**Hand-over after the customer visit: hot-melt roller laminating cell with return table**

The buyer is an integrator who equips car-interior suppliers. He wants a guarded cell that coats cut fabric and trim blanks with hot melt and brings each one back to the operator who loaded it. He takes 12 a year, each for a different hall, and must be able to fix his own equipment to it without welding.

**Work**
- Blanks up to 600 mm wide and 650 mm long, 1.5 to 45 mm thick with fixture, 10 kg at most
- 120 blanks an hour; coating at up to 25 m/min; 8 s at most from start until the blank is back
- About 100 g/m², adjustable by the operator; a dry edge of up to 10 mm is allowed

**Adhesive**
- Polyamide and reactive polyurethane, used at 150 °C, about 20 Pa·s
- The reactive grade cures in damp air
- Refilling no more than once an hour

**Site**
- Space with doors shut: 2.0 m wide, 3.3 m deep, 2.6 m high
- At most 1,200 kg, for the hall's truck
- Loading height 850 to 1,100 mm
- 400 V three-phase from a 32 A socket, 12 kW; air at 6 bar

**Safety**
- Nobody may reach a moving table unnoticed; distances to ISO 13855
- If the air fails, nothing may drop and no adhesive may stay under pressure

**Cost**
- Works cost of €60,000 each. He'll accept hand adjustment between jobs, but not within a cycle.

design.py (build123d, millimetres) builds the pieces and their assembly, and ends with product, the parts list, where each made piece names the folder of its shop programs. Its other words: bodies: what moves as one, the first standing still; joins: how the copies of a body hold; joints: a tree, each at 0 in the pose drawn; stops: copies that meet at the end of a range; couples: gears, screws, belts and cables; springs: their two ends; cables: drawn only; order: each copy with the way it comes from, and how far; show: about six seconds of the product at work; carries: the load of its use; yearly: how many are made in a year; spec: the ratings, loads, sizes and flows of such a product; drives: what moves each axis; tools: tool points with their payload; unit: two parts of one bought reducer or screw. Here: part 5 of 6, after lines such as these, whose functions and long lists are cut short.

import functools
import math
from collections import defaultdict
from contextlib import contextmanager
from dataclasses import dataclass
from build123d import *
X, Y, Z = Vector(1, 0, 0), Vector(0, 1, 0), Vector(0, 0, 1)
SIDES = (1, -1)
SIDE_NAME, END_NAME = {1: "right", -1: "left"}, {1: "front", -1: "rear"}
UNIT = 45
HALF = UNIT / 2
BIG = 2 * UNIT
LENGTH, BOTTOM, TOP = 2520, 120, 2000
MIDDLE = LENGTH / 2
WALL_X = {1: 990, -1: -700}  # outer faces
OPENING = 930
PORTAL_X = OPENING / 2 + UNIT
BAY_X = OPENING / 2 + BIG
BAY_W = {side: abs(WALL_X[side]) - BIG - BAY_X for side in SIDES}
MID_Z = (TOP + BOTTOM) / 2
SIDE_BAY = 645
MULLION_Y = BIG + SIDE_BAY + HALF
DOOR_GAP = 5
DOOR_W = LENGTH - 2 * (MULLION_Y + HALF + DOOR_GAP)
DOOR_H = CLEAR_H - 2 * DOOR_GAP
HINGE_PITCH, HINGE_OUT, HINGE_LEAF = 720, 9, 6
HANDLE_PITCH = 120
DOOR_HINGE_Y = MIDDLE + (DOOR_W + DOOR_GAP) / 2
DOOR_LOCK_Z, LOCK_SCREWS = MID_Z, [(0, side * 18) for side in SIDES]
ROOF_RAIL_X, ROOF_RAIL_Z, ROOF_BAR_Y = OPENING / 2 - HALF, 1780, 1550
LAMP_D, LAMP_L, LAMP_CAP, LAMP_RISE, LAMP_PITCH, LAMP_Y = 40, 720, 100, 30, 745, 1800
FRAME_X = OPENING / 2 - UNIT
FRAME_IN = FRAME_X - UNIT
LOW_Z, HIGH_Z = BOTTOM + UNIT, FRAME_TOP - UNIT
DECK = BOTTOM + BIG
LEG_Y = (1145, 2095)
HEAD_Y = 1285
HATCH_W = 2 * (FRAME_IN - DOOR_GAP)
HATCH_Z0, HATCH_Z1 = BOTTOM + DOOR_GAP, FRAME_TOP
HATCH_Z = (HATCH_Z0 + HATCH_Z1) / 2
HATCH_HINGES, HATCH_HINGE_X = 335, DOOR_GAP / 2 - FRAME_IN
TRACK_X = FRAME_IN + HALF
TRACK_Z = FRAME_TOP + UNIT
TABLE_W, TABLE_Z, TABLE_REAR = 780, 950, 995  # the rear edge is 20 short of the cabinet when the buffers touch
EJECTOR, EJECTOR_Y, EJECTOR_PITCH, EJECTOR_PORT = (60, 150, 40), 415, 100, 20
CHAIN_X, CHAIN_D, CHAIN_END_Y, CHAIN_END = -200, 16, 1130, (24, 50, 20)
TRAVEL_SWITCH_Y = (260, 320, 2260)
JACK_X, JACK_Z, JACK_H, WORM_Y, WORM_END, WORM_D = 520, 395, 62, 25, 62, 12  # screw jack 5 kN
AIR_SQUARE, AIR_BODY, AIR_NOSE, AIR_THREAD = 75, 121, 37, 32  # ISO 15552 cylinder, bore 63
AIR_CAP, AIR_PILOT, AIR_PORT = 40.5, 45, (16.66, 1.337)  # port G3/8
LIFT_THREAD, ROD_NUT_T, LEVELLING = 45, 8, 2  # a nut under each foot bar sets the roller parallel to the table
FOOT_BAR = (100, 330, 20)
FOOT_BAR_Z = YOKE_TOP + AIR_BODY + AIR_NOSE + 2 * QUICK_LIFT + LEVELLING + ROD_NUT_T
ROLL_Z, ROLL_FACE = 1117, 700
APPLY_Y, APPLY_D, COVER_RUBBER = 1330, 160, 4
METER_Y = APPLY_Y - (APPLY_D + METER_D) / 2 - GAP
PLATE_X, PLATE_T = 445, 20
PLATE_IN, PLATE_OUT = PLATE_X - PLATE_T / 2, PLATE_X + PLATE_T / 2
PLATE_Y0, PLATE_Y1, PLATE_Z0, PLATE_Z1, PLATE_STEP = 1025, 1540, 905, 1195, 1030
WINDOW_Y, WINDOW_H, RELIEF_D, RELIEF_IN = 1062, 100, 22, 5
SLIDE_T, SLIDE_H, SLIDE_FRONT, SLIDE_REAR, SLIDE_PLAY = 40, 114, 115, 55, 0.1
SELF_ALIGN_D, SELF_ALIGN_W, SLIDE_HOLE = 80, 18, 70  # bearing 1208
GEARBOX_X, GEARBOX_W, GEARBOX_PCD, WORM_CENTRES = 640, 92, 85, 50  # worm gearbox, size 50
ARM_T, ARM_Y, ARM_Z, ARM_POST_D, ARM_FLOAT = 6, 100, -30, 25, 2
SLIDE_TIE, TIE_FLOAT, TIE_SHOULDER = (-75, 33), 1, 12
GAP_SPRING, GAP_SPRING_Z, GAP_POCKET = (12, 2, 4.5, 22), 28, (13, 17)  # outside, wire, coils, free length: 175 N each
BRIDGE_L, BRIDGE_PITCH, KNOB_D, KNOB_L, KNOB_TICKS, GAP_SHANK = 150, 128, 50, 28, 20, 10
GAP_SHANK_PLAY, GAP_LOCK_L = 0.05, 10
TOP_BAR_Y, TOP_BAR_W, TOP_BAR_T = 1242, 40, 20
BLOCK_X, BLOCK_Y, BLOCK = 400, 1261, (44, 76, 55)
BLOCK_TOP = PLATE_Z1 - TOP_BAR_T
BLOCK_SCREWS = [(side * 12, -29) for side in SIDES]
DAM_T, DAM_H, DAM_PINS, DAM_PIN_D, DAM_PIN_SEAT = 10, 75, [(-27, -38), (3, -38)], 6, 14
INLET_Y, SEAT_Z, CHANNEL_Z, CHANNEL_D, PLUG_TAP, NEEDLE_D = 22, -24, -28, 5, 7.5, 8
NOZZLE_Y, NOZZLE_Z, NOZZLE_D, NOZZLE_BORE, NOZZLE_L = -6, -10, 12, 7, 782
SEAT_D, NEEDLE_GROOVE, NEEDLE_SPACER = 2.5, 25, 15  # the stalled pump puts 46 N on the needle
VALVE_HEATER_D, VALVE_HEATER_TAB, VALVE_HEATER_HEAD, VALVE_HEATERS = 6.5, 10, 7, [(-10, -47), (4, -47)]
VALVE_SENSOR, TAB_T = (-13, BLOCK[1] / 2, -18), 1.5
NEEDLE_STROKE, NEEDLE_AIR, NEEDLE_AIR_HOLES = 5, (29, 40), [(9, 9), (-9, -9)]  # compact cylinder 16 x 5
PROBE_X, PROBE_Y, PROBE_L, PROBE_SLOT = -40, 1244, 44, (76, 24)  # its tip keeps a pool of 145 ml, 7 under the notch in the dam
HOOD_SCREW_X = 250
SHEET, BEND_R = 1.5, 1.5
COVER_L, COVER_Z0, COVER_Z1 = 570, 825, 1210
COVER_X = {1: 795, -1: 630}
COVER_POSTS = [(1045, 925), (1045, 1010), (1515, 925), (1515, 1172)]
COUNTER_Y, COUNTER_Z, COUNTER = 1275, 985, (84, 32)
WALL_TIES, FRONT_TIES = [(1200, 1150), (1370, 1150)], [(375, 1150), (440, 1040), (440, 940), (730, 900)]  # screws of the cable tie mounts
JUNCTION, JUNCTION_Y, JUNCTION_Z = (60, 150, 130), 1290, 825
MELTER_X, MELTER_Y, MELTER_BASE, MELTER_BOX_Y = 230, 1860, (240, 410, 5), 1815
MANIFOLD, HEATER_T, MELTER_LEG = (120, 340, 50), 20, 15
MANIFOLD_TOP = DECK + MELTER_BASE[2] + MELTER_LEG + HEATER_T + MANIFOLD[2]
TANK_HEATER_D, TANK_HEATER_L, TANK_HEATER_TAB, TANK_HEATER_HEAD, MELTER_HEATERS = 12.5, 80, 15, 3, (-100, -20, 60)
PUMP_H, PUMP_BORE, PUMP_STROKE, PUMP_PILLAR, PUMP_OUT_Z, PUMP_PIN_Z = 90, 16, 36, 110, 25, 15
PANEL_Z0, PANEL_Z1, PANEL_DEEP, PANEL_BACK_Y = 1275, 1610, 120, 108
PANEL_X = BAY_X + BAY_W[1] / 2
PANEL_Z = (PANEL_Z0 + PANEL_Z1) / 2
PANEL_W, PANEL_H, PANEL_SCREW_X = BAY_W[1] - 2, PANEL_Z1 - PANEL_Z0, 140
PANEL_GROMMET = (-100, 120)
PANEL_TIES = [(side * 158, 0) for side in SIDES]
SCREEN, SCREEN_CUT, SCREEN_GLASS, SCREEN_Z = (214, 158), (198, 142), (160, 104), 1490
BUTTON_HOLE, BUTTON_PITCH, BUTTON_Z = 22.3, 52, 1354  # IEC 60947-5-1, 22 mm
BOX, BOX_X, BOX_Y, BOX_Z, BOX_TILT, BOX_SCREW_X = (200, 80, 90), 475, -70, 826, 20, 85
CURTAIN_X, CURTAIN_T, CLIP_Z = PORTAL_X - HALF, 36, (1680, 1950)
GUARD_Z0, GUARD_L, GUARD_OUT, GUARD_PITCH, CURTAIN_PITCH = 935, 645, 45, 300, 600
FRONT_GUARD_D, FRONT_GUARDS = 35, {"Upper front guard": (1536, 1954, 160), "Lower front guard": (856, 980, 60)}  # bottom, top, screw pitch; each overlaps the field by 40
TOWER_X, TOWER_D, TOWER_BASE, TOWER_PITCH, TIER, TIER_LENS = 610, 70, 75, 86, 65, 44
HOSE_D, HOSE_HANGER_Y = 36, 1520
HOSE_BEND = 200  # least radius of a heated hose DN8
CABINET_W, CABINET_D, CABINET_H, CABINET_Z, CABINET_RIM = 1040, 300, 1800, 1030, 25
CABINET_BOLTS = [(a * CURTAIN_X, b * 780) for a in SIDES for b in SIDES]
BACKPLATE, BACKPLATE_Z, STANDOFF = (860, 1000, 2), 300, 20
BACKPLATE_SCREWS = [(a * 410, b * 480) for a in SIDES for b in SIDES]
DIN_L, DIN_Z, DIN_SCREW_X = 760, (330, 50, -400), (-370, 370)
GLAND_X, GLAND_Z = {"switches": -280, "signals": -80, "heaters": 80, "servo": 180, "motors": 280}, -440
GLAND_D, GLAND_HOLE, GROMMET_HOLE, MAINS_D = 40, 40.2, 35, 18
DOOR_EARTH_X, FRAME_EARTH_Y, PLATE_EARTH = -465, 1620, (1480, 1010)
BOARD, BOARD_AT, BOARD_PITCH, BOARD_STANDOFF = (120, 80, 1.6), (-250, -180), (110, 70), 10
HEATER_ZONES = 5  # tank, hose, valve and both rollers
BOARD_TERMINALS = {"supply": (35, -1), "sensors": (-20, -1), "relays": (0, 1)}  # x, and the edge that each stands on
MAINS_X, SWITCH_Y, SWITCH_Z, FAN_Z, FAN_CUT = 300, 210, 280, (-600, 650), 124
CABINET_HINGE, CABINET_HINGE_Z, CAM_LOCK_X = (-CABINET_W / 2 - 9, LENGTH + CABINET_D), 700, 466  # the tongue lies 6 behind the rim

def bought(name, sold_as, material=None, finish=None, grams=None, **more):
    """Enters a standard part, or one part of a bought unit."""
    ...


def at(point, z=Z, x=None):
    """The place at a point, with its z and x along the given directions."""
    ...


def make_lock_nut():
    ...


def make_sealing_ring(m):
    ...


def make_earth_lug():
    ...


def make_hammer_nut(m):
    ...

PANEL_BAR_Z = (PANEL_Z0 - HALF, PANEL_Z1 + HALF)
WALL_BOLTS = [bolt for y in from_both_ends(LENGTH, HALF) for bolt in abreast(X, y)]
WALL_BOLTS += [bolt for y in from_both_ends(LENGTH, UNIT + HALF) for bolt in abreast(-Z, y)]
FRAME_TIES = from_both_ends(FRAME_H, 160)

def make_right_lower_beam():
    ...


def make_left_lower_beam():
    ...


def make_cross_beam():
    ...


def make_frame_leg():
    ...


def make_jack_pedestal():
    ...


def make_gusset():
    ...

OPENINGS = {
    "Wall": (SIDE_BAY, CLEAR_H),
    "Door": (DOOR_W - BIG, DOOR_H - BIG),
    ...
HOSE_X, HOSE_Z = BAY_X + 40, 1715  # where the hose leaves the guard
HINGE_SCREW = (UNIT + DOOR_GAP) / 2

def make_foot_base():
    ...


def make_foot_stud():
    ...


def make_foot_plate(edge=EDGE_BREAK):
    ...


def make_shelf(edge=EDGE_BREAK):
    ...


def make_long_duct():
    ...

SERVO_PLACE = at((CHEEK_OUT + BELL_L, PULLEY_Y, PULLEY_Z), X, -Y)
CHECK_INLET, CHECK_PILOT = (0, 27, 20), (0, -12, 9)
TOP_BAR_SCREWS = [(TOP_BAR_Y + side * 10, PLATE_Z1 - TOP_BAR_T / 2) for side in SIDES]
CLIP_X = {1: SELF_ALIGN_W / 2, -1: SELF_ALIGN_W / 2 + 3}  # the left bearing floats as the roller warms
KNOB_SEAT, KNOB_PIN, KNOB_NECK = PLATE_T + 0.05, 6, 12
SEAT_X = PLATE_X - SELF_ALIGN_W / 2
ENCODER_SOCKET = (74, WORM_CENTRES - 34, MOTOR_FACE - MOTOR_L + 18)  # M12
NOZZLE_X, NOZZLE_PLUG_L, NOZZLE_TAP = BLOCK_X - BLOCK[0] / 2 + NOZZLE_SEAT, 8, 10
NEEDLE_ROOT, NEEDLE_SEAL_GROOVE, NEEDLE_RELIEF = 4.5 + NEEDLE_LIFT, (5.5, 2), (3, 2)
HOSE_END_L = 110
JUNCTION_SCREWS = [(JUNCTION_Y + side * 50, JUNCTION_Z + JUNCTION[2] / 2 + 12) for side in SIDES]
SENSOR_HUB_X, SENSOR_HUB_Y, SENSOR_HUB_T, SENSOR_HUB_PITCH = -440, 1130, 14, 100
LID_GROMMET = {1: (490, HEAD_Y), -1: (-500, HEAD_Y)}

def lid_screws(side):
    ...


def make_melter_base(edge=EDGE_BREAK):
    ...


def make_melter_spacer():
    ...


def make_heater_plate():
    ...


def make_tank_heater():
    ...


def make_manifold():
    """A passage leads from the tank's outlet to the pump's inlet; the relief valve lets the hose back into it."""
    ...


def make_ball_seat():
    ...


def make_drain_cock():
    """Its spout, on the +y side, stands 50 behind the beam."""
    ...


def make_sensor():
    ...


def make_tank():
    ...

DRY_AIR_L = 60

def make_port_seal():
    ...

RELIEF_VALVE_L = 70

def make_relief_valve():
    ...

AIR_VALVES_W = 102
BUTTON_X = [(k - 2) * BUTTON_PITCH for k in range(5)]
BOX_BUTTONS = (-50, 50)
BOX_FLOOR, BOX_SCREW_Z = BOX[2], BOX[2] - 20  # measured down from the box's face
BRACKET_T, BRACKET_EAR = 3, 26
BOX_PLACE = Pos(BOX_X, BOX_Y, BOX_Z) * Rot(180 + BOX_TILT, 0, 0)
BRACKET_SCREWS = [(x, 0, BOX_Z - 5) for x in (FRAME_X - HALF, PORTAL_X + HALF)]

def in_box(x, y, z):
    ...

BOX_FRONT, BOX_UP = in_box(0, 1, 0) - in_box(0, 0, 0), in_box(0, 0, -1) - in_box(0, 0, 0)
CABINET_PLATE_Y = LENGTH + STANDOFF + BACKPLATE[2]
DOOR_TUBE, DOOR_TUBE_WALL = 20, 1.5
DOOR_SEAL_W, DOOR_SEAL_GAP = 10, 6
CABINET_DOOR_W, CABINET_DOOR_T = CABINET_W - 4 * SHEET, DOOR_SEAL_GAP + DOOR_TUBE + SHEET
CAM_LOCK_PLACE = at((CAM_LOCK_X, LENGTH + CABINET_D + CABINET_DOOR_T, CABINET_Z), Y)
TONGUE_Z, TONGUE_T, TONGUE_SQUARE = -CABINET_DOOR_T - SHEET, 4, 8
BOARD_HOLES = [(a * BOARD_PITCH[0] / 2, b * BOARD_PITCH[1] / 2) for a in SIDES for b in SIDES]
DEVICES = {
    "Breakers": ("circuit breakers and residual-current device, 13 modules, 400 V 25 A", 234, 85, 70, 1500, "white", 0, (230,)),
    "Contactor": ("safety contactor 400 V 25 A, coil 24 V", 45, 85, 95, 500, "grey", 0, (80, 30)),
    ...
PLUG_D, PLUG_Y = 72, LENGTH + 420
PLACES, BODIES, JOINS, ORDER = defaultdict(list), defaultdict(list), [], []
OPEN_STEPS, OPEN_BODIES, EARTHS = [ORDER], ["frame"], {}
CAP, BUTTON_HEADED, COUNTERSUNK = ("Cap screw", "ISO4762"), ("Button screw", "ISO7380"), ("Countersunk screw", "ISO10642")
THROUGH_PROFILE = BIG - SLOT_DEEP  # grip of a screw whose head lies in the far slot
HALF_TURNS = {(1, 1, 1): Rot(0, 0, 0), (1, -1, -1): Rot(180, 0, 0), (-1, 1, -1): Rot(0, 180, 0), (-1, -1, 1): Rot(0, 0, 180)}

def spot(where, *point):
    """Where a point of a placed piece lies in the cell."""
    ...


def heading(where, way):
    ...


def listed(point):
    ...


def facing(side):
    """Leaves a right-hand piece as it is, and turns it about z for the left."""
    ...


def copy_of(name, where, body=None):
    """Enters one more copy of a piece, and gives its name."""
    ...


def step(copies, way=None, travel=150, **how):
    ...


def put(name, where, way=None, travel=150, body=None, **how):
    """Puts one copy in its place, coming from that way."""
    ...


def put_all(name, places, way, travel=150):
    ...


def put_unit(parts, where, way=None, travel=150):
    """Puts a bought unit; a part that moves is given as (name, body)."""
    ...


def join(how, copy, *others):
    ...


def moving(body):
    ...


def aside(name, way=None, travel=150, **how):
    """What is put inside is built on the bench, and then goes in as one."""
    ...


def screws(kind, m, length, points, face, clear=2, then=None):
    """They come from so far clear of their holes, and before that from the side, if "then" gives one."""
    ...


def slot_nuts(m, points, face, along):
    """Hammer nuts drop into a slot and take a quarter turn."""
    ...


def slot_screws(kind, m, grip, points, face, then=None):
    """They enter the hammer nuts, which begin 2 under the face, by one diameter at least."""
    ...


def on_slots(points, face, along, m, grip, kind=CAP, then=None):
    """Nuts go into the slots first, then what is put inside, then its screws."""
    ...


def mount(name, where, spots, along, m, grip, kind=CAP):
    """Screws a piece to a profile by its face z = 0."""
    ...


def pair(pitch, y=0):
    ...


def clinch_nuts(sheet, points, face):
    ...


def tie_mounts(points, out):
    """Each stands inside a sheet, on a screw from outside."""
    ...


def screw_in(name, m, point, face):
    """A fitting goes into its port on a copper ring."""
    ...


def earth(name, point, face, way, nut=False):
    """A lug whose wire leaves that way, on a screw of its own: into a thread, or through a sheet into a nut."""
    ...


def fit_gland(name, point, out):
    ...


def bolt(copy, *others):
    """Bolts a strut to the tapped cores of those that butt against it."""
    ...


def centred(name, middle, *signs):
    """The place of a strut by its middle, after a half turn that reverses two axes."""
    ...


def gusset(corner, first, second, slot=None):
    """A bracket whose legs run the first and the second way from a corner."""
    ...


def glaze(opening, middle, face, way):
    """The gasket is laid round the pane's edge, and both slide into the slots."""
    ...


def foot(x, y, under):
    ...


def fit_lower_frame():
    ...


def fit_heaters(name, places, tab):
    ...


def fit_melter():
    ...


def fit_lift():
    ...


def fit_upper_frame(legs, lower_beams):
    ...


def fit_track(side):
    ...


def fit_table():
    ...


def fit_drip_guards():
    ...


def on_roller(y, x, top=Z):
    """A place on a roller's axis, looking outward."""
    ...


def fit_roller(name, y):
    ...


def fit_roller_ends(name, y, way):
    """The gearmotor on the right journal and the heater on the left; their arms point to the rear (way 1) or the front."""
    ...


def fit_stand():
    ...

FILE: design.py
def fit_metering():
    with aside("metering unit", -Y, 300), moving("gap slides"):
        with moving("metering roller"):
            fit_roller("Metering", METER_Y)
        for side, journal_copy in zip(SIDES, ("Drive journal-2", "Heater journal-2")):
            out, middle = X * side, Pos(side * PLATE_X, METER_Y, ROLL_Z)
            with aside(f"{SIDE_NAME[side]} gap slide", out, 300):
                put(f"{SIDE_NAME[side].title()} gap slide", middle)
                _, inner = put_unit(["Metering bearing outer ring", ("Metering bearing inner ring", "metering roller")], on_roller(METER_Y, side * SEAT_X), out)
                if side < 0:
                    put("Wave spring", on_roller(METER_Y, -SEAT_X - SELF_ALIGN_W), out, 30)
                put("Bore circlip", on_roller(METER_Y, side * (PLATE_X + CLIP_X[side])), out, 30)
                put("Slide post", at(spot(middle, side * SLIDE_T / 2, -ARM_Y, ARM_Z), out), out)
                screws(CAP, 10, 60, [spot(middle, -side * SLIDE_T / 2, -ARM_Y, ARM_Z)], -out)
                put_all("Gap spring", [middle * at((0, SLIDE_REAR - GAP_POCKET[1], way * GAP_SPRING_Z), Y) for way in SIDES], Y, 30)
            join("press", journal_copy, inner)
        put("Shaft circlip", on_roller(METER_Y, SEAT_X + SELF_ALIGN_W), X, 250, "metering roller")
        tie = Vector(SLIDE_T / 2 + TIE_FLOAT - PLATE_X, METER_Y + SLIDE_TIE[0], ROLL_Z + SLIDE_TIE[1])
        put("Slide tie", at(tie, X), Z)
        screws(CAP, 8, 55, [(PLATE_X + SLIDE_T / 2, tie.Y, tie.Z)], X)
        put("Tie screw", at(tie, -X), -X, 60)
    for side in SIDES:
        seat, knob = Vector(side * PLATE_X, WINDOW_Y, ROLL_Z), f"{SIDE_NAME[side]} gap knob"
        screw = put("Gap screw", at(seat, Y), -Y, body=knob)
        put("Screw bridge", at(seat, -Y, Z), -Y)
        screws(CAP, 8, 35, [seat + (0, -PLATE_T, z) for z, _ in pair(BRIDGE_PITCH)], -Y)
        put("Gap knob", at(seat - Y * KNOB_SEAT, -Y), -Y, body=knob)
        join("press", screw, put("Spring pin 4x20", at(seat - Y * (KNOB_SEAT + KNOB_PIN), X), X * side, body=knob))
        put("Gap lock", at(seat - Y * PLATE_T / 2 - X * (GAP_LOCK_L + (GAP_SHANK - GAP_SHANK_PLAY) / 2), -X), -X, 15)


def fit_valve(top):
    block_copy, under = put("Valve block", top), top * Pos(0, INLET_Y, -BLOCK[2] - NEEDLE_SPACER)
    put("Set screw", at(spot(top, 0, -BLOCK[1] / 2, CHANNEL_Z), -Y), -Y)  # with sealant, these plug the channels
    put("Set screw", top * Pos(0, NOZZLE_Y), Z)
    nozzle = at(spot(top, NOZZLE_X - BLOCK_X, NOZZLE_Y, NOZZLE_Z), -X, -Z)
    join("press", block_copy, put("Nozzle", nozzle, -X))
    put("Nozzle plug", nozzle * Pos(0, 0, NOZZLE_L), -X)
    fit_heaters("Valve heater", [at(spot(top, BLOCK[0] / 2, y, z), X, Z) for y, z in VALVE_HEATERS], VALVE_HEATER_TAB)
    put("Valve sensor", at(spot(top, VALVE_SENSOR), Y), Y)
    with aside("needle drive", -Z):
        put_unit(["Needle cylinder", ("Needle rod", "needle")], under)
        put("Needle spring", under, Z)
        put("Needle", under * Pos(0, 0, NEEDLE_ROOT), Z, body="needle")
        put("Needle seal", under * Pos(0, 0, NEEDLE_ROOT + NEEDLE_GROOVE), Z, 30, "needle")
        put_all("Needle spacer", [under * Pos(x, y) for x, y in NEEDLE_AIR_HOLES], Z)
    screws(CAP, 3, 60, [spot(under, x, y, -NEEDLE_AIR[1]) for x, y in NEEDLE_AIR_HOLES], -Z)
    screw_in("Hose end", 12, spot(top, 0, INLET_Y), Z)
    return block_copy


def fit_feed():
    with aside("adhesive feed", Z, 200):
        put("Top bar", Pos(0, TOP_BAR_Y, PLATE_Z1))
        for side in SIDES:
            top, inward = Pos(side * BLOCK_X, BLOCK_Y, BLOCK_TOP), X * -side
            seats = [at(spot(top, -side * BLOCK[0] / 2, y, z), inward) for y, z in DAM_PINS]
            with aside(f"{SIDE_NAME[side]} dam", -Z if side > 0 else -X, 200):  # the holder goes over the nozzle's end, and traps it
                holder = fit_valve(top) if side > 0 else put("Dam holder", top)
                join("press", holder, *put_all("Dam pin", [seat * Pos(0, 0, -DAM_PIN_SEAT) for seat in seats], inward))
                put_all("Dam spring", seats, inward)
                put("Dam", Pos(side * (ROLL_FACE + DAM_T) / 2, BLOCK_Y, BLOCK_TOP), inward)
            screws(CAP, 6, 30, [spot(top, x, y, TOP_BAR_T) for x, y in BLOCK_SCREWS], Z)
    for side in SIDES:
        screws(CAP, 6, 30, [(side * PLATE_OUT, y, z) for y, z in TOP_BAR_SCREWS], X * side)


def fit_covers():
    top = Pos(0, HEAD_Y, COVER_Z1)
    lid_z = COVER_Z1 + BEND_R
    for side, name in zip(SIDES, ("Drive", "Heater")):
        wall = side * COVER_X[side]
        rims = {way: [spot(top, point) for point in lid_screws(side) if point[1] * way > 0] for way in SIDES}
        with aside(f"{name.lower()} cover", Z, 550):
            cover = put(f"{name} cover", top)
            for way, points in rims.items():
                clinch_nuts(cover, [point - Y * way * SHEET for point in points], Y * -way)
            if side > 0:
                put("Head junction box", Pos(wall - SHEET, JUNCTION_Y, JUNCTION_Z), -Z)
                screws(BUTTON_HEADED, 5, 8, [(wall, y, z) for y, z in JUNCTION_SCREWS], X)
                join("snap", cover, put("Temperature display", at((wall, COUNTER_Y, COUNTER_Z), X), X))
                tie_mounts([(wall, y, z) for y, z in WALL_TIES], X)
                tie_mounts([(x, HEAD_Y - COVER_L / 2, z) for x, z in FRONT_TIES], -Y)
        screws(BUTTON_HEADED, 6, 12, [(wall, y, z) for y, z in COVER_POSTS], X * side)
        with aside(f"{name.lower()} lid", Z):
            sheet = put(f"{name} lid", Pos(0, HEAD_Y, lid_z))
            put("Grommet", at((*LID_GROMMET[side], lid_z + SHEET), -Z), Z, 20)
            if side < 0:
                feet = [Vector(SENSOR_HUB_X, SENSOR_HUB_Y + y, lid_z) for y, _ in pair(SENSOR_HUB_PITCH)]
                clinch_nuts(sheet, feet, -Z)
                put("Sensor hub", Pos(SENSOR_HUB_X, SENSOR_HUB_Y, lid_z + SHEET), Z)
                screws(CAP, 5, 20, [point + Z * (SHEET + SENSOR_HUB_T) for point in feet], Z)
        for way, points in rims.items():
            screws(BUTTON_HEADED, 5, 8, [point + Y * way * SHEET for point in points], Y * way)
    put_all("Hood spacer", [Pos(side * HOOD_SCREW_X, TOP_BAR_Y, PLATE_Z1) for side in SIDES], Z)
    put("Roller hood", top, Z, 200)
    screws(BUTTON_HEADED, 6, 30, [(side * HOOD_SCREW_X, TOP_BAR_Y, COVER_Z1 + SHEET) for side in SIDES], Z)
    put("Level probe", Pos(PROBE_X, PROBE_Y, PLATE_Z1), Z)


def fit_head():
    with moving("head"):
        put_all("Rod nut", [Pos(side * JACK_X, HEAD_Y, FOOT_BAR_Z - ROD_NUT_T) for side in SIDES], Z, 60)
        with aside("head", Z, 500):
            fit_stand()
            fit_metering()
            fit_feed()
            fit_roller_ends("Application", APPLY_Y, 1)
            with moving("gap slides"):
                fit_roller_ends("Metering", METER_Y, -1)
        put_all("Rod nut", [Pos(side * JACK_X, HEAD_Y, FOOT_BAR_Z + FOOT_BAR[2]) for side in SIDES], Z, 30)
        fit_covers()


def end_y(end, inset):
    """So far inside the front (end 1) or the rear (end -1) face."""
    return MIDDLE - end * (MIDDLE - inset)


def fit_portal(end):
    """Two posts with their lintel and stubs; it slides over the end of the table frame."""
    y, stubs = end_y(end, UNIT), []
    ties = {side: [(side * OPENING / 2, end_y(end, UNIT + HALF), BOTTOM + z) for z in FRAME_TIES] for side in SIDES}
    with aside(f"{END_NAME[end]} portal", Y * -end):
        lintel = put("Lintel", Pos(-OPENING / 2, y, TOP - HALF))
        for side in SIDES:
            panel, stub = side == end == 1, "Long stub" if side > 0 else "Short stub"
            post = put("Panel portal post" if panel else "Portal post", Pos(side * PORTAL_X, y, BOTTOM) * facing(side), X * side)
            bolt(post, lintel)
            stubs += put_all(stub, [centred(stub, (side * (BAY_X + BAY_W[side] / 2), y, z)) for z in (LOW_Z, TOP - UNIT)], X * side)
            if panel:
                stubs += put_all("Panel bar", [Pos(BAY_X, HALF, z) for z in PANEL_BAR_Z], X)
            bolt(post, *stubs)
            foot(side * PORTAL_X, y, BOTTOM)
            slot_nuts(8, ties[side], X * -side, Z)
    for side in SIDES:
        slot_screws(CAP, 8, THROUGH_PROFILE, ties[side], X * -side)
    return stubs


def fit_wall(side, stubs):
    out, x, skin = X * side, WALL_X[side] - side * UNIT, WALL_X[side] - side * HALF
    bay = side * (BAY_X + BAY_W[side] / 2)
    if side > 0:
        glaze("Lower", (bay, HALF, DECK + OPENINGS["Lower"][1] / 2), -Y, out)
        glaze("Upper", (bay, HALF, TOP - BIG - OPENINGS["Upper"][1] / 2), -Y, out)
        glaze("Rear", (bay, LENGTH - HALF, MID_Z), -Y, out)
    else:
        for end in SIDES:
            glaze("Narrow", (bay, end_y(end, HALF), MID_Z), -Y, out)
    bottom = put("Wall rail", centred("Wall rail", (x, MIDDLE, LOW_Z), side, side, 1), out)
    bolt(bottom, *stubs)
    uprights = []
    for end in SIDES:
        corner = put("Panel corner post" if side == end == 1 else "Corner post", Pos(x, end_y(end, UNIT), DECK), out)
        bolt(corner, *stubs)
        glaze("Wall", (skin, end_y(end, BIG + SIDE_BAY / 2), MID_Z), X, Y * end)
        uprights += [corner, put("Mullion", Pos(skin, end_y(end, MULLION_Y), DECK), Y * end)]
    bolt(bottom, *uprights)
    top = put("Wall rail", centred("Wall rail", (x, MIDDLE, TOP - UNIT), side, -side, -1), Z)
    bolt(top, *stubs, *uprights)
    for end in SIDES:
        for rail, z in ((bottom, LOW_Z), (top, TOP - UNIT)):
            join("press", rail, put("Large cap", at((x, end_y(end, 0), z), Y * -end), Y * -end))
    roof_rail = put("Roof rail", Pos(side * ROOF_RAIL_X, UNIT, ROOF_RAIL_Z), -out)
    for end in SIDES:
        gusset((side * OPENING / 2, end_y(end, UNIT + HALF), ROOF_RAIL_Z - HALF), -out, -Z, Y)
        join("press", roof_rail, put("Small cap", at((side * ROOF_RAIL_X, end_y(end, UNIT), ROOF_RAIL_Z), Y * -end), Y * -end))
    if side > 0:
        mount("Hose hanger", at((ROOF_RAIL_X, HOSE_HANGER_Y, ROOF_RAIL_Z - HALF), -Z, Y), pair(BIG), Y, 6, 6)


def fit_roof():
    inside = ROOF_RAIL_X - HALF
    put("Roof bar", Pos(-inside, ROOF_BAR_Y, ROOF_RAIL_Z), Z)
    for side in SIDES:
        gusset((side * inside, ROOF_BAR_Y + HALF, ROOF_RAIL_Z), X * -side, Y)
    for lamp in (at((0, LENGTH - BIG, TOP - HALF), -Y), at((WALL_X[-1] + UNIT + HALF, LAMP_Y, TOP - BIG), -Z, Y)):
        face = heading(lamp, Z)
        with on_slots([spot(lamp, *point) for point in pair(LAMP_PITCH)], face, heading(lamp, X), 6, 4, then=X * BIG):
            step([copy_of(name, lamp) for name in ("Lamp body", "Lamp tube")], path=[listed(face * 60), listed(X * BIG)])


@contextmanager
def hung(body, hinges, handle, out):
    """Hangs the leaf that is built inside, with its hinges, handle and lock target."""
    with on_slots([spot(hinge, HINGE_SCREW) for hinge in hinges], out, Z, 8, HINGE_LEAF), aside(body, out), moving(body):
        yield
        mount("Handle", at(handle, out, Z), pair(HANDLE_PITCH), Z, 8, 10)
        mount("Lock target", at(Vector(handle) - out * UNIT, -out), [(0, 0)], Z, 6, 4, COUNTERSUNK)
        with on_slots([spot(hinge, -HINGE_SCREW) for hinge in hinges], out, Z, 8, HINGE_LEAF):
            for hinge in hinges:
                put_unit([("Hinge frame leaf", "frame"), "Hinge door leaf"], hinge, out)


def fit_door(side):
    out, face, skin = X * side, WALL_X[side], WALL_X[side] - side * HALF
    stile_y = [MIDDLE - end * (DOOR_W / 2 - HALF) for end in SIDES]
    mount("Door lock", at((face - side * UNIT, MULLION_Y, DOOR_LOCK_Z), -out), LOCK_SCREWS, Z, 6, 25)
    hinges = [at((face, DOOR_HINGE_Y, MID_Z + k * HINGE_PITCH), out) for k in (-1, 0, 1)]
    with hung(f"{SIDE_NAME[side]} door", hinges, (face, stile_y[0], MID_Z), out):
        stile = put("Door stile", Pos(skin, stile_y[1], DECK + DOOR_GAP))
        rails = put_all("Door rail", [Pos(skin, stile_y[0] + HALF, MID_Z + z) for z, _ in pair(DOOR_H - UNIT)], -Y)
        bolt(stile, *rails)
        glaze("Door", (skin, MIDDLE, MID_Z), X, -Y)
        bolt(put("Door stile", Pos(skin, stile_y[0], DECK + DOOR_GAP) * facing(-1), -Y), *rails)


def fit_hatch():
    stile_x = HATCH_W / 2 - HALF
    mount("Hatch lock", at((FRAME_IN, UNIT + HALF, HATCH_Z), -X), LOCK_SCREWS, Z, 6, 40)
    hinges = [at((HATCH_HINGE_X, 0, HATCH_Z + z), -Y, -X) for z, _ in pair(HATCH_HINGES)]
    with hung("hatch", hinges, (stile_x, 0, HATCH_Z), -Y):
        rail = put("Hatch rail", centred("Hatch rail", (0, HALF, HATCH_Z0 + HALF)))
        stiles = [put("Hatch stile", Pos(side * stile_x, HALF, HATCH_Z0) * facing(side), X * side) for side in SIDES]
        for stile in stiles:
            bolt(stile, rail)
        glaze("Hatch", (0, HALF, HATCH_Z), -Y, Z)
        bolt(put("Warning rail", centred("Warning rail", (0, HALF, HATCH_Z1 - HALF)), Z), *stiles)


def fit_front_guards():
    """They go in before the curtain and the button box stand in their way."""
    for name, (low, high, pitch) in FRONT_GUARDS.items():
        middle = (low + high) / 2
        over = Y * 160 + Z * 200  # the screws come down over the table's end plate
        right, left = (on_slots([(side * OPENING / 2, HALF, middle + z) for z, _ in pair(pitch)], X * -side, Z, 6, SHEET, BUTTON_HEADED, over) for side in SIDES)
        with right, left:
            put(name, at((0, 0, middle), Y, -X), -Y)


def fit_buttons(names, places):
    for name, where in zip(names, places):
        out = heading(where, Z)
        put_unit(["Stop collar", "Stop head"] if name == "Stop" else [name], where, out, 30)
        put("Contact block", where * Pos(0, 0, -SHEET), -out)


def fit_panel():
    rows = {way: [Vector(PANEL_X + x, 0, PANEL_Z + way * PANEL_H / 2) for x, _ in pair(2 * PANEL_SCREW_X)] for way in SIDES}
    upper, lower = (on_slots([point + Y * HALF for point in rows[way]], Z * -way, X, 6, SHEET, BUTTON_HEADED, Y * 200) for way in SIDES)
    with upper, lower, aside("panel", -Y):
        box = put("Panel box", at((PANEL_X, 0, PANEL_Z), Y, -X))
        bezel, glass = put_unit(["Screen bezel", "Screen glass"], at((PANEL_X, 0, SCREEN_Z), -Y), -Y)
        JOINS.extend([[bezel, box, "snap"], [glass, bezel, "glue"]])
        tie_mounts([(PANEL_X + x, 0, PANEL_Z + z) for x, z in PANEL_TIES], -Y)
        fit_buttons(["Stop", "Key switch", "Green button", "Black button", "Blue button"], [at((PANEL_X + x, 0, BUTTON_Z), -Y) for x in BUTTON_X])
    back = at((PANEL_X, PANEL_DEEP, PANEL_Z), -Y)
    with aside("panel back", Y):
        sheet = put("Panel back", back)
        for way in SIDES:
            clinch_nuts(sheet, [point + (0, PANEL_BACK_Y, -way * 2 * SHEET) for point in rows[way]], Z * -way)
        put("Grommet", back * Pos(*PANEL_GROMMET), Y, 20)
    for way in SIDES:
        screws(BUTTON_HEADED, 5, 8, [point + Y * PANEL_BACK_Y for point in rows[way]], Z * way)

def fit_controls():
    fit_panel()
    fixings = [in_box(x, BOX[1] / 2, BOX_SCREW_Z) for x, _ in pair(2 * BOX_SCREW_X)]
    with on_slots(BRACKET_SCREWS, -Y, Z, 6, BRACKET_T, BUTTON_HEADED), aside("button bracket", -Y):
        clinch_nuts(put("Button bracket", Pos(BOX_X, 0, BOX_Z)), [point - BOX_FRONT * (SHEET + BRACKET_T) for point in fixings], -BOX_FRONT)
    with aside("button box", BOX_UP):
        put("Button box", BOX_PLACE)
        fit_buttons(["Stop", "Green button"], [at(in_box(x, 0, 0), BOX_UP) for x in BOX_BUTTONS])
    screws(BUTTON_HEADED, 5, 8, fixings, BOX_FRONT)
    for side in SIDES:
        middle = Vector(side * CURTAIN_X, 0, GUARD_Z0 + GUARD_L / 2)
        curtain = at(middle, -Y, Z)
        with on_slots([spot(curtain, *point) for point in pair(CURTAIN_PITCH)], -Y, Z, 6, CURTAIN_T):
            step([copy_of("Curtain housing", curtain), copy_of("Curtain window", curtain * Pos(0, side * 14))], -Y)
        with on_slots([middle + (side * UNIT, 0, k * GUARD_PITCH) for k in (-1, 0, 1)], -Y, Z, 6, SHEET, BUTTON_HEADED):
            put("Curtain guard", Pos(middle) * HALF_TURNS[side, 1, side], -Y)
        join("snap", "Panel portal post-1" if side > 0 else "Portal post-1", *put_all("Cable clip", [at((side * CURTAIN_X, 0, z), -Y, Z) for z in CLIP_Z], -Y, 20))
    tower = Pos(TOWER_X, UNIT + HALF, TOP)
    with on_slots([spot(tower, *point) for point in pair(TOWER_PITCH)], Z, X, 6, 6):
        lenses = [copy_of(f"{colour} lens", tower * Pos(0, 0, TOWER_BASE + k * TIER)) for k, colour in enumerate(("Green", "White", "Amber", "Red"))]
        step([copy_of("Tower body", tower), *lenses], Z)
    mount("Hose clamp", at((PORTAL_X + HALF, LENGTH - BIG, HOSE_Z), -Y), [(0, side * UNIT) for side in SIDES], Z, 6, 25)


def fit_backplate():
    back = Pos(0, LENGTH + STANDOFF, CABINET_Z + BACKPLATE_Z)
    rails = [at(spot(back, 0, BACKPLATE[2], z), Y) for z in DIN_Z]
    feet = [spot(back, BOARD_AT[0] + x, 0, BOARD_AT[1] + z) for x, z in BOARD_HOLES]
    with aside("backplate", Y, 300):
        plate = put("Backplate", back)
        clinch_nuts(plate, [spot(back, x, 0, z) for x in DIN_SCREW_X for z in DIN_Z], -Y)
        join("press", plate, *put_all("Board standoff", [at(point, Y) for point in feet], -Y, 20))
        put_all("Device rail", rails, Y)
        screws(BUTTON_HEADED, 5, 8, [spot(rail, x, 0, 1) for rail in rails for x in DIN_SCREW_X], Y)
        put("Heater board", at(spot(back, BOARD_AT[0], BOARD_STANDOFF, BOARD_AT[1]), Y, -X), Y)
        screws(CAP, 3, 8, [point + Y * (BOARD_STANDOFF + BOARD[2]) for point in feet], Y)
        for name, (sold_as, *_, grams, colour, rail, xs) in DEVICES.items():
            bought(name, sold_as, "PA6", f"{colour} plastic", grams)
            join("snap", f"Device rail-{rail + 1}", *put_all(name, [rails[rail] * Pos(x) for x in xs], Y, 200))
    screws(BUTTON_HEADED, 6, 10, [spot(back, x, BACKPLATE[2], z) for x, z in BACKPLATE_SCREWS], Y)


def fit_cabinet():
    back, w = Pos(0, LENGTH, CABINET_Z), CABINET_W / 2
    hinges = [Pos(*CABINET_HINGE, CABINET_Z + way * CABINET_HINGE_Z) for way in SIDES]
    with on_slots([spot(back, x, 0, z) for x, z in CABINET_BOLTS], Y, Z, 8, SHEET), aside("cabinet", Y):
        shell = put("Cabinet back", back)
        walls = [put(name, back, Y) for name in ("Switch wall", "Fan wall")]
        join("weld", shell, *walls)
        join("weld", walls[1], *put_all("Cabinet hinge pin", hinges, -X))
        for way in SIDES:
            end = at(spot(back, 0, CABINET_D / 2, way * CABINET_H / 2), Z * -way)
            join("weld", put("Cabinet end", end, Z * way), shell, *walls)
            fit_gland("Bundle gland" if way > 0 else "Mains gland", spot(end, MAINS_X), Z * way)
        join("press", shell, *put_all("Plate standoff", [at(spot(back, x, 0, BACKPLATE_Z + z), Y) for x, z in BACKPLATE_SCREWS], -Y))
        for x in GLAND_X.values():
            fit_gland("Bundle gland", spot(back, x, 0, GLAND_Z), -Y)
        earth("cabinet", spot(back, 0, SHEET, GLAND_Z), Y, Z, nut=True)
    fit_backplate()
    switch = at(spot(back, w, SWITCH_Y, SWITCH_Z), X)
    put("Main switch knob", switch, X)
    put("Main switch body", switch * Pos(0, 0, -SHEET), -X, 60)
    join("snap", walls[1], *[put(name, at(spot(back, -w, CABINET_D / 2, z), -X), -X) for name, z in zip(("Filter fan", "Outlet filter"), FAN_Z)])
    with aside("cabinet door", Y), moving("cabinet door"):
        door = put("Cabinet door", at(spot(back, 0, CABINET_D + CABINET_DOOR_T), -Y))
        frame = back * Pos(0, CABINET_D + DOOR_SEAL_GAP + DOOR_TUBE / 2)
        uprights = put_all("Cabinet door upright", [frame * Pos(x) for x, _ in pair(CABINET_DOOR_W - DOOR_TUBE)], -Y)
        join("weld", door, *uprights)
        for crossbar in put_all("Cabinet door crossbar", [frame * at((0, 0, z), X) for z, _ in pair(CABINET_H - DOOR_TUBE)], -Y):
            join("weld", crossbar, door, *uprights)
        join("weld", uprights[1], *put_all("Cabinet hinge socket", hinges, -X))
        join("glue", put("Cabinet door seal", at(spot(back, 0, CABINET_D), Y), -Y), *uprights)
        earth("cabinet door", spot(back, DOOR_EARTH_X, CABINET_D + CABINET_DOOR_T - SHEET, GLAND_Z), -Y, -Z, nut=True)
        put_unit(["Cabinet lock", ("Lock insert", "cabinet lock")], CAM_LOCK_PLACE, Y)
        put("Lock ring", at(spot(CAM_LOCK_PLACE, 0, 0, -SHEET), -Y), -Y)
        with moving("cabinet lock"):
            put("Lock tongue", CAM_LOCK_PLACE, -Y)
            screws(CAP, 6, 12, [spot(CAM_LOCK_PLACE, 0, 0, TONGUE_Z - TONGUE_T)], -Y)
    ORDER[-1] = {"put": ["@cabinet door"], "path": [[0, 0, 40], [-6.3, 0, 0], [0, 100, 0]]}  # it drops on its pins unlocked


def fit_cell():
    legs, lower_beams = fit_lower_frame()
    fit_melter()
    fit_lift()
    fit_upper_frame(legs, lower_beams)
    for side in SIDES:
        fit_track(side)
    fit_table()
    fit_drip_guards()
    fit_head()
    stubs = [stub for end in SIDES for stub in fit_portal(end)]
    for side in SIDES:
        fit_wall(side, stubs)
        fit_door(side)
    fit_roof()
    fit_hatch()
    fit_front_guards()
    fit_controls()
    fit_cabinet()
    put("Mains plug", at((MAINS_X - 180, PLUG_Y, PLUG_D / 2), -X), Z)


fit_cell()


# ---------------------------------------------------------------- cables

CABLES = []
LEAD, POWER, AIR, SERVO_LEAD, EARTH = "dark grey rubber", "black rubber", "#9db4cc plastic", "#d9741c plastic", "green-yellow plastic"
HOT_LEAD = "white silicone"  # good for 200 C
ROOF_LANE, GLAND_LANE = ROOF_RAIL_Z + HALF + 6, CABINET_Z + GLAND_Z


def run(d, finish, *route, bend=5):
    """Lays a cable along corners, rounded to so many diameters; a name in the route says which body carries the corners after it."""
    body, corners = OPEN_BODIES[-1], []
    for item in route:
        if isinstance(item, str):
            body = item
        else:
            corners.append((body, Vector(item)))
    legs = [b - a for (_, a), (_, b) in zip(corners, corners[1:])]
    room = [leg.length / (2 if 0 < k < len(legs) - 1 else 1) for k, leg in enumerate(legs)]
    ways = [leg.normalized() for leg in legs]
    points = [(*corners[0], ways[0])]
    for k, (body, corner) in enumerate(corners[1:-1]):
        before, after = ways[k : k + 2]
        half = math.radians(before.get_angle(after)) / 2
        back = min(bend * d * math.tan(half), room[k], room[k + 1])
        crown = [(body, corner + (after - before).normalized() * back * math.tan(half / 2), (before + after).normalized())] if half > 0.5 else []
        points += [(body, corner - before * back, before), *crown, (body, corner + after * back, after)]
    points.append((*corners[-1], ways[-1]))
    apart = [point for k, point in enumerate(points) if k == 0 or (point[1] - points[k - 1][1]).length > 0.1]
    CABLES.append({"d": d, "finish": finish, "through": [[body, listed(point), listed(way)] for body, point, way in apart]})


def terminal(name, way, x=0, y=25, copy=0):
    """A point on top of (way 1) or under a unit in the cabinet, so far from its middle and from the backplate."""
    _, _, h, *_, rail, xs = DEVICES[name]
    return Vector(xs[copy] + x, CABINET_PLATE_Y + y, CABINET_Z + BACKPLATE_Z + DIN_Z[rail] + way * h / 2)


def on_board(use, along):
    x, edge = BOARD_TERMINALS[use]
    return spot(PLACES["Heater board"][0], x + along, edge * (BOARD[1] / 2 - 1), BOARD[2] + 2)


def link(d, finish, start, end, lane):
    """A wire in the cabinet that runs across, so far above its start."""
    run(d, finish, start, start + Z * lane, (end.X, end.Y, start.Z + lane), end)


def to_strip(d, finish, start):
    run(d, finish, start, terminal("Terminals", 1, start.X, start.Y - CABINET_PLATE_Y))


def from_strip(use, offset=0):
    """The corners from the terminal strip to a gland in the cabinet's back."""
    start = terminal("Terminals", -1, GLAND_X[use] + offset)
    return start, start - Z * 70, start + (0, 40, -160), (start.X, start.Y + 40, GLAND_LANE)


def to_roof(x, lane, end):
    """The corners from a roof rail's end, under the rear lintel and through the cabinet's roof, to a terminal."""
    turn = lane * math.pi / 3
    down = Vector(MAINS_X, LENGTH + CABINET_D / 2) + Vector(math.sin(turn), math.cos(turn)) * (9 if lane else 0)
    y, z, high, low = LENGTH - 130 - 12 * lane, TOP - UNIT - 12, TOP + 20, end.Z + 110 + 8 * lane
    return (x, y, ROOF_LANE), (x, y, z), (down.X, y, z), (down.X, LENGTH + 50, z), (down.X, LENGTH + 50, high), down + Z * high, down + Z * low, (end.X, end.Y, low), end


def wire_cabinet():
    switch = Vector(CABINET_W / 2 - 40, LENGTH + SWITCH_Y, CABINET_Z + SWITCH_Z)
    plug, entry = PLACES["Mains plug"][0].position, Vector(MAINS_X, LENGTH + CABINET_D / 2, MAINS_D / 2)
    run(MAINS_D, POWER, plug, plug + X * 40, (MAINS_X, PLUG_Y, entry.Z), entry, entry + Z * 800, switch - Z * 250, switch - Z * 32, bend=4)
    link(12, POWER, switch + Z * 32, terminal("Breakers", 1, 95), 430)
    link(8, POWER, terminal("Breakers", 1, -90), terminal("Contactor", 1, -10), 50)
    link(5, POWER, terminal("Contactor", -1, 10), terminal("Contactor", -1, -10, copy=1), -30)
    link(6, POWER, terminal("Breakers", 1, -70), terminal("Power supply", 1, 15), 75)
    for k, (name, copy) in enumerate((("Servo drive", 0), ("Inverter", 0), ("Inverter", 1))):
        link(6, POWER, terminal("Contactor", -1, 0, 40 + 8 * k, 1), terminal(name, 1, 10, 40 + 8 * k, copy), -70)
        link(4, LEAD, terminal("Network switch", -1, 0, 15 + 6 * k), terminal(name, 1, -15, 15 + 6 * k, copy), -85)
        link(3, LEAD, terminal("Safety controller", -1, -15, 52 + 6 * k), terminal(name, 1, -24, 52 + 6 * k, copy), -55)
        to_strip(8, POWER, terminal(name, -1, copy=copy))
    to_strip(6, LEAD, terminal("Servo drive", -1, 18))
    for k, name in enumerate(("Safety controller", "PLC", "Network switch")):
        link(4, LEAD, terminal("Power supply", 1, -15, 15 + 6 * k), terminal(name, 1, 0, 15 + 6 * k), 25)
    for copy in (0, 1):
        link(4, LEAD, terminal("Safety controller", -1, 15, 10 + 6 * copy), terminal("Contactor", -1, 0, 10 + 6 * copy, copy), -45)
    link(4, LEAD, terminal("Network switch", -1, 0, 40), terminal("PLC", -1, -50, 40), -25)
    to_strip(10, LEAD, terminal("Safety controller", -1, 0, 33))
    link(8, LEAD, terminal("PLC", -1, 40, 45), terminal("Terminals", 1, -70, 30), -60)
    link(8, POWER, terminal("Breakers", -1, -40, 30), terminal("Heater contactor", 1, 14, 30), -115)
    to_strip(4, LEAD, terminal("Heater contactor", -1))
    for k in range(HEATER_ZONES):
        link(4, POWER, terminal("Heater contactor", 1, 5 * k - 18, 60), terminal("Heater relay", 1, 0, 70, k), 40 + 6 * k)
        to_strip(5, POWER, terminal("Heater relay", -1, 0, 31, k))
        pin, relay = on_board("relays", 10 * k - 20), terminal("Heater relay", -1, 0, 12, k)
        run(2, LEAD, pin, pin + Z * 30, relay - Z * 30, relay)
        to_strip(3, LEAD, on_board("sensors", 10 * k - 20))
    for x in (-5, 5):
        to_strip(4, LEAD, on_board("supply", x))
    to_strip(5, LEAD, terminal("Power supply", -1, 0, 33))
    fan = Vector(62 - CABINET_W / 2, LENGTH + CABINET_D / 2, CABINET_Z + FAN_Z[0] + FAN_CUT / 2)
    link(4, LEAD, terminal("Terminals", -1, -330), fan - X * 10, -150)


def wire_guard():
    eye = spot(PLACES["Panel back"][0], *PANEL_GROMMET)
    screen = Vector(PANEL_X - 60, 39, SCREEN_Z + 50)
    x = ROOF_RAIL_X - 12
    up_the_post = [(CURTAIN_X + 45, eye.Y + 45, eye.Z), (CURTAIN_X - 15, BIG + 6, eye.Z + 50), (CURTAIN_X - 15, BIG + 6, ROOF_LANE + 15), (x, 200, ROOF_LANE)]
    run(8, LEAD, (eye.X + 15, 39, eye.Z - 15), (eye.X + 15, 55, eye.Z - 15), eye - Y * 20, eye + Y * 45, *up_the_post, *to_roof(x, 0, terminal("PLC", 1, 30, 45)))
    for k, button in enumerate(BUTTON_X):
        block_end = Vector(PANEL_X + button, UNIT + SHEET, BUTTON_Z)
        run(3, LEAD, block_end, block_end + Y * 25, (screen.X + 10 * k, block_end.Y + 25, screen.Z), screen + X * 10 * k)
    for side in SIDES:
        x, lane, end = side * CURTAIN_X, side * ROOF_RAIL_X, terminal("Safety controller", 1, side * 12, 50)
        run(8, POWER, (x, -18, GUARD_Z0 + GUARD_L + 40), (x, -18, CLIP_Z[0] - 50), (x, -10, CLIP_Z[0] - 20), (x, -10, TOP + 22), (x, 130, TOP + 22), (x, 130, ROOF_LANE), (lane, 230, ROOF_LANE), *to_roof(lane, 2 + side, end), bend=4)
        x, lane = WALL_X[side] - side * (UNIT + 5), side * (ROOF_RAIL_X + 10)
        run(5, LEAD, (x, MULLION_Y, DOOR_LOCK_Z + 30), (x, MULLION_Y, TOP - BIG - 5), (x, LENGTH - BIG - 5, TOP - BIG - 5), (side * (BAY_X + 5), LENGTH - BIG - 5, TOP - BIG - 5), (lane, LENGTH - 330, ROOF_LANE + 60), (lane, LENGTH - 330, ROOF_LANE), *to_roof(lane, 3 + side, end + Y * 15))
    x = ROOF_RAIL_X + 17
    run(5, LEAD, (TOWER_X, UNIT + HALF + 32, TOP + 20), (TOWER_X, 125, TOP + 20), (PORTAL_X, BIG + 4, TOP + 20), (PORTAL_X, BIG + 4, ROOF_LANE), (x, 200, ROOF_LANE), *to_roof(x, 5, terminal("PLC", 1, 50, 45)))
    (feed, onward), (far, _) = ([spot(lamp, x, 0, LAMP_RISE) for x, _ in pair(LAMP_L)] for lamp in PLACES["Lamp body"])
    run(5, POWER, feed, feed + X * 70, *to_roof(feed.X + 70, 6, terminal("Power supply", 1, 0, 60))[1:])
    run(5, POWER, onward, onward - X * 80, far + Y * 170, far)


FRAME_BOX_TOP = DECK + 150


def wire_frame():
    for offset, socket, d in ((-6, 165, 10), (6, 192, 7)):
        plug = spot(SERVO_PLACE, 56, 0, socket)
        run(d, SERVO_LEAD, *from_strip("servo", offset), (GLAND_X["servo"] + offset, 2440, GLAND_LANE), (plug.X, plug.Y - 50, GLAND_LANE), plug - Y * 50, plug)
    for k, y in enumerate(TRAVEL_SWITCH_Y):
        x, lane, offset = 30 - FRAME_IN + 7 * k, -TRACK_X + 16 * (2 * k - 1), 7 * (k - 1)
        ducted = [(x, 1050, 700), (x, 1050, 230), (x, 1300, 230), (x, 1345, 230), (lane, 1375, 230), (lane, 2005, 230), (x, 2035, 230), (x, 2250, 230)] if y < HEAD_Y else []
        run(4, LEAD, (x, y, TRACK_Z - HALF - 10), (x, y, 700), *ducted, (x, 2300, GLAND_LANE), (GLAND_X["switches"] + offset, 2440, GLAND_LANE), *from_strip("switches", offset)[::-1])
    x, y = OPENING / 2 + 20, LEG_Y[1] + HALF
    for use, offset, d, lane in (("motors", 5, 9, -22), ("motors", -5, 9, -12), ("heaters", 0, 13, 0), ("signals", 5, 10, 12.5), ("signals", -5, 8, 22.5)):
        gland_x, riser, across, high, low = GLAND_X[use] + offset, y + 220 - lane, GLAND_LANE - 40, 795 - lane, 212 - lane
        down_the_leg = [(x, riser, high), (x, y + lane, high), (x, y + lane, low), (x + 40, 1990, low + 30), (x + 40, 1880, low + 30)]
        run(d, POWER, *from_strip(use, offset), (gland_x, 2450, GLAND_LANE), (gland_x, riser, across), (x, riser, across), *down_the_leg, (FRAME_X + 40, 1880, low + 30))
    y = LEG_Y[0] + HALF
    starts = [in_box(button, 0, UNIT + SHEET) for button in BOX_BUTTONS]
    run(3, LEAD, starts[1], starts[1] - BOX_UP * 18, starts[0] + X * 8 - BOX_UP * 18, starts[0] + X * 8)
    for k, lead in enumerate(([starts[0], starts[0] - BOX_UP * 28, (starts[0].X, -6, 766), (starts[0].X, -6, 880), (starts[0].X + 15, 60, 862), (starts[0].X + 15, 150, 862), (x, 220, 862)], [(FRAME_IN - 20, UNIT + HALF, HATCH_Z + 30), (FRAME_IN - 20, UNIT + HALF, 750), (FRAME_IN - 20, 130, 750), (x, 130, 750)])):
        z, lane = HIGH_Z + HALF + 15 - 30 * k, y + 15 - 30 * k
        run(5, LEAD, *lead, (x, 280, z), (x, 960, z), (x, 960, 750 - 7 * k), (x, lane, 750 - 7 * k), (x, lane, 250 - 8 * k), (x, 1560, 250 - 8 * k), (FRAME_X + 25, 1660, 250 - 8 * k), (FRAME_X + 25, MELTER_BOX_Y - 100, 250 - 8 * k))
    box = FRAME_X - 40
    for k, y in enumerate(MELTER_HEATERS):
        start = Vector(MELTER_X + MANIFOLD[0] / 2 + TANK_HEATER_HEAD, MELTER_Y + y, MANIFOLD_TOP - MANIFOLD[2] - HEATER_T / 2)
        run(4, HOT_LEAD, start, start + X * 20, (box - 20, start.Y - 12 * k, start.Z), (box, start.Y - 12 * k, start.Z))
    sensor = spot(PLACES["Tank sensor"][0], 0, 0, 18)
    run(4, HOT_LEAD, sensor, (box, sensor.Y, sensor.Z))
    valves = spot(PLACES["Air valves"][0], AIR_VALVES_W / 2, -20, 12)
    run(7, LEAD, valves, valves + X * 70, valves + (70, 0, -170), (valves.X + 70, 1600, valves.Z - 170), (FRAME_X, 1750, valves.Z - 170), (FRAME_X, 1750, FRAME_BOX_TOP))
    reed = spot(PLACES["Pump cylinder"][0], 0, 2 - AIR_SQUARE / 2, -60)
    run(4, LEAD, reed, reed + X * 40, (FRAME_X, 1890, reed.Z), (FRAME_X, 1890, FRAME_BOX_TOP))
    reed = spot(PLACES["Lift cylinder"][0], 0, 2 - AIR_SQUARE / 2, -70)
    run(4, LEAD, "yoke", reed, reed - Y * 30, reed + (0, -30, -130), "frame", (FRAME_X + 20, reed.Y - 30, 450), (FRAME_X + 20, 1400, 450), (FRAME_X, 1730, 440), (FRAME_X, 1730, FRAME_BOX_TOP))


def wire_earth():
    lug = EARTHS["cabinet"]
    strip = terminal("Terminals", -1, lug.X)
    run(4, EARTH, lug, lug + Z * 40, strip - Z * 120, strip)
    lug, strip = EARTHS["cabinet door"], terminal("Terminals", -1, -310)
    run(4, EARTH, strip, strip - Z * 60, (lug.X, lug.Y - 90, lug.Z + 100), (lug.X, lug.Y - 90, lug.Z - 200), "cabinet door", lug - Z * 200, lug)
    lug = EARTHS["frame"]
    run(4, EARTH, lug, lug + Y * 15, lug + (0, 45, 20), (lug.X, MELTER_BOX_Y - 100, lug.Z + 20))
    lug = EARTHS["melter"]
    run(4, EARTH, lug, lug + Y * 20, (FRAME_X - 40, lug.Y + 20, lug.Z))


@moving("head")
def wire_head():
    x, top, lane = COVER_X[1] - 35, JUNCTION_Z + JUNCTION[2] / 2, PLATE_Z1 + 8
    run(36, POWER, (x, JUNCTION_Y + JUNCTION[1] / 2, 795), (x, 1510, 795), "frame", (x, 1560, 310), (x - 130, 1790, 310), (FRAME_X + 40, 1790, 310), bend=4.5)
    for y, way in ((APPLY_Y, 1), (METER_Y, -1)):
        motor = Vector(GEARBOX_X + 40, y - way * 40, 970)
        run(9, POWER, (x - 15, motor.Y, top), (x - 15, motor.Y, motor.Z), motor)
        across = 1420 + way * 7
        run(8, POWER, (x + way * 7, 1350, top), (x + way * 7, 1350, lane), (x - 60, across, lane), (-480, across, lane), (-480 - 20 * way, y + 45, lane), (-560, y, lane), (-560, y, ROLL_Z + 49), bend=4)
    for rod, roller in zip(PLACES["Heating rod"], ("application roller", "metering roller")):
        run(4, HOT_LEAD, roller, *(spot(rod, r, 0, z) for r, z in ((0, 14), (0, 30), (25, 30), (25, -1))))
    encoder = spot(PLACES["Application stator"][0], ENCODER_SOCKET)
    run(6, LEAD, encoder, (COVER_X[1] - SHEET - JUNCTION[0], encoder.Y, encoder.Z))
    eye = spot(PLACES["Roller sensor"][0], 9, 0, 6)
    run(4, HOT_LEAD, eye, (390, eye.Y, eye.Z), (390, eye.Y, lane), (x - 50, eye.Y, lane), (x - 20, 1357, lane), (x - 20, 1357, top))
    lug = EARTHS["head"]
    run(4, EARTH, lug, lug - Z * 22, (x + 20, lug.Y, lug.Z - 22), (x + 20, 1335, lug.Z - 22), (x + 20, 1335, top))
    run(4, LEAD, (x + 10, COUNTER_Y, top), (x + 10, COUNTER_Y, COUNTER_Z - 13))
    for k, (y, z) in enumerate(VALVE_HEATERS):  # both leads share a sleeve
        start, across = Vector(BLOCK_X + BLOCK[0] / 2 + VALVE_HEATER_HEAD + 2, BLOCK_Y + y, BLOCK_TOP + z), 1305 + 8 * k
        run(4, HOT_LEAD, start, (start.X - 10, across, lane), (x - 15, across, lane), (x - 15, across, top))
    sensor = spot(PLACES["Valve sensor"][0], 0, 0, 18)
    run(4, HOT_LEAD, sensor, sensor + Y * 18, (sensor.X, sensor.Y + 18, lane), (x - 15, sensor.Y + 18, lane), (x - 15, sensor.Y + 18, top))
    cuff, entry = Vector(BLOCK_X + 16, BLOCK_Y + INLET_Y, BLOCK_TOP + 100), Vector(*LID_GROMMET[1])
    run(7, POWER, cuff, entry + Z * cuff.Z, entry + Z * 1180, (x - 10, 1255, 1180), (x - 10, 1255, top))
    probe, hub, entry = spot(PLACES["Level probe"][0], -30, 0, 43), PLACES["Sensor hub"][0], Vector(*LID_GROMMET[-1])
    run(5, POWER, probe, probe - X * 40, (probe.X - 120, probe.Y, COVER_Z1 + 7), spot(hub, 70, 30, 5), spot(hub, 15, 30, 5))
    run(5, LEAD, spot(hub, 0, 60, 7), spot(hub, 0, 85, 7), entry + Z * 1245, entry + Z * 1186, (entry.X, 1400, 1186), (entry.X, 1440, lane), (x - 40, 1440, lane), (x + 20, 1350, lane), (x + 20, 1350, top))


def lay_hose():
    head, pump = (spot(place, 0, 0, HOSE_END_L) for place in PLACES["Hose end"][::-1])
    hanger = spot(PLACES["Hose hanger"][0], 0, 0, 40)
    behind = LENGTH + 120
    route = ["head", head, head + Z * 100, "frame", hanger - Y * 160, hanger + Y * 160, (430, 2000, 1645), (HOSE_X, 2230, HOSE_Z), (HOSE_X, behind + 45, HOSE_Z), (545, behind, 1250), (562, behind + 70, 700)]
    run(HOSE_D, POWER, *route, (610, behind + 15, 105), (350, 2355, 15), pump + Y * 175, pump, bend=HOSE_BEND / HOSE_D)  # it comes in beside the rear foot


def lay_air():
    valves, regulator = PLACES["Air valves"][0], PLACES["Filter regulator"][0]
    ports = [spot(valves, x, -60, 12) for x in range(-45, 46, 9)]
    inlet = spot(regulator, -25, -10, 25)
    riser = FRAME_IN - 15
    run(10, AIR, (60, LENGTH + 340, 5), (60, 2330, 5), (60, 2230, DECK + 6), (60, 1560, DECK + 6), (riser, 1560, DECK + 6), (riser, inlet.Y, DECK + 6), (riser, inlet.Y, 510), (60, inlet.Y, 510), (60, inlet.Y, inlet.Z), inlet)  # from the shop's line
    run(10, AIR, spot(regulator, 25, -10, 12), spot(valves, -AIR_VALVES_W / 2, -20, 12))
    for k, (side, cylinder, check) in enumerate(zip(SIDES, PLACES["Lift cylinder"], PLACES["Lift check valve"])):
        lower, pilot, upper = spot(check, CHECK_INLET), spot(check, CHECK_PILOT), spot(cylinder, 0, AIR_SQUARE / 2 + 16, -AIR_CAP / 2)
        up, down, low, y = ports[2 * k], ports[2 * k + 1], 540 - 24 * k, upper.Y + 27
        run(6, AIR, up, (up.X, up.Y, low), (up.X, lower.Y, low), (lower.X, lower.Y, low), "yoke", lower)
        run(6, AIR, down, (down.X, down.Y, low - 12), (down.X, y, low - 12), (upper.X + side * 30, y, low - 12), "yoke", (upper.X + side * 30, y, upper.Z - 70), upper + Y * 27, upper, bend=3.5)
        run(4, AIR, "yoke", pilot, (pilot.X, pilot.Y, upper.Z - 9))
    pump = PLACES["Pump cylinder"][0]
    for k, z in enumerate((AIR_CAP / 2, AIR_BODY + PUMP_STROKE - AIR_CAP / 2)):
        start, end = ports[6 + k], spot(pump, 0, AIR_SQUARE / 2 + 16, -z)
        run(6, AIR, start, (start.X, start.Y, 460), (100 - 10 * k, 1500, 460), (100 - 10 * k, end.Y, end.Z), end)
    for k, (name, length) in enumerate((("Dry air jet", DRY_AIR_L), ("Relief valve", RELIEF_VALVE_L))):  # PTFE tubes
        start, end, x = ports[4 + k], spot(PLACES[name][0], 0, 0, length), 20 + 10 * k
        run(4, AIR, start, (start.X, start.Y, 448), (x, 1500, 448), (x, end.Y, end.Z), end)
    for k, start in enumerate(ports[8:10]):
        end = spot(PLACES["Needle cylinder"][0], 6 * k, 0, -NEEDLE_AIR[1])
        y, x = PLATE_Y1 + 18 - 6 * k, 490 + 6 * k
        run(4, AIR, start, (start.X, start.Y, 470), (x - 120, y, 470), (x + 40, y, 470), "head", (x, y, 780), (x, y, 1015), (end.X, y, 1015), (end.X, end.Y, 1015), end)
    start, anchor = ports[10], Vector(CHAIN_X, CHAIN_END_Y, HIGH_Z + CHAIN_D / 2 + 1)
    run(8, AIR, start, start - Z * 55, (start.X, anchor.Y, start.Z - 55), (start.X, anchor.Y, anchor.Z), anchor + X * CHAIN_END[0] / 2)
    tow = Vector(CHAIN_X, EJECTOR_Y - EJECTOR[1] / 2, TABLE_Z - EJECTOR[2] / 2)
    loop = tow.Y - 80
    run(CHAIN_D, POWER, "table", tow, (CHAIN_X, loop, tow.Z), (CHAIN_X, loop, anchor.Z), "frame", anchor - Y * CHAIN_END[1] / 2, bend=3.5)


for lay in (wire_cabinet, wire_guard, wire_frame, wire_earth, wire_head, lay_hose, lay_air):
    lay()


def copies(name, piece):
    return [place * piece for place in PLACES[name]]


if __name__ == "__main__":
    assembly = Compound(
        children=[
            *copies("Left lower beam", make_left_lower_beam()),  # Left lower beam
            *copies("Cross beam", make_cross_beam()),  # Cross beam
            *copies("Right lower beam", make_right_lower_beam()),  # Right lower beam
            *copies("Frame leg", make_frame_leg()),  # Frame leg
            *copies("Hammer nut M8", make_hammer_nut(8)),  # Hammer nut M8
            *copies("Gusset", make_gusset()),  # Gusset
            *copies("Jack pedestal", make_jack_pedestal()),  # Jack pedestal
            *copies("Foot plate", make_foot_plate()),  # Foot plate
            *copies("Foot base", make_foot_base()),  # Foot base
            *copies("Foot stud", make_foot_stud()),  # Foot stud
            *copies("Lock nut", make_lock_nut()),  # Lock nut
            *copies("Hammer nut M6", make_hammer_nut(6)),  # Hammer nut M6
            *copies("Shelf", make_shelf()),  # Shelf
            *copies("Floor duct", make_long_duct()),  # Floor duct
            *copies("Earth lug", make_earth_lug()),  # Earth lug
            *copies("Manifold", make_manifold()),  # Manifold
            *copies("Ball seat", make_ball_seat()),  # Ball seat
            *copies("Sealing ring M16", make_sealing_ring(16)),  # Sealing ring M16
            *copies("Drain cock", make_drain_cock()),  # Drain cock
            *copies("Relief valve", make_relief_valve()),  # Relief valve
            *copies("Tank sensor", make_sensor()),  # Tank sensor
            *copies("Port seal", make_port_seal()),  # Port seal
            *copies("Tank", make_tank()),  # Tank
            *copies("Heater plate", make_heater_plate()),  # Heater plate
            *copies("Tank heater", make_tank_heater()),  # Tank heater
            *copies("Melter spacer", make_melter_spacer()),  # Melter spacer
            *copies("Melter base", make_melter_base()),  # Melter base
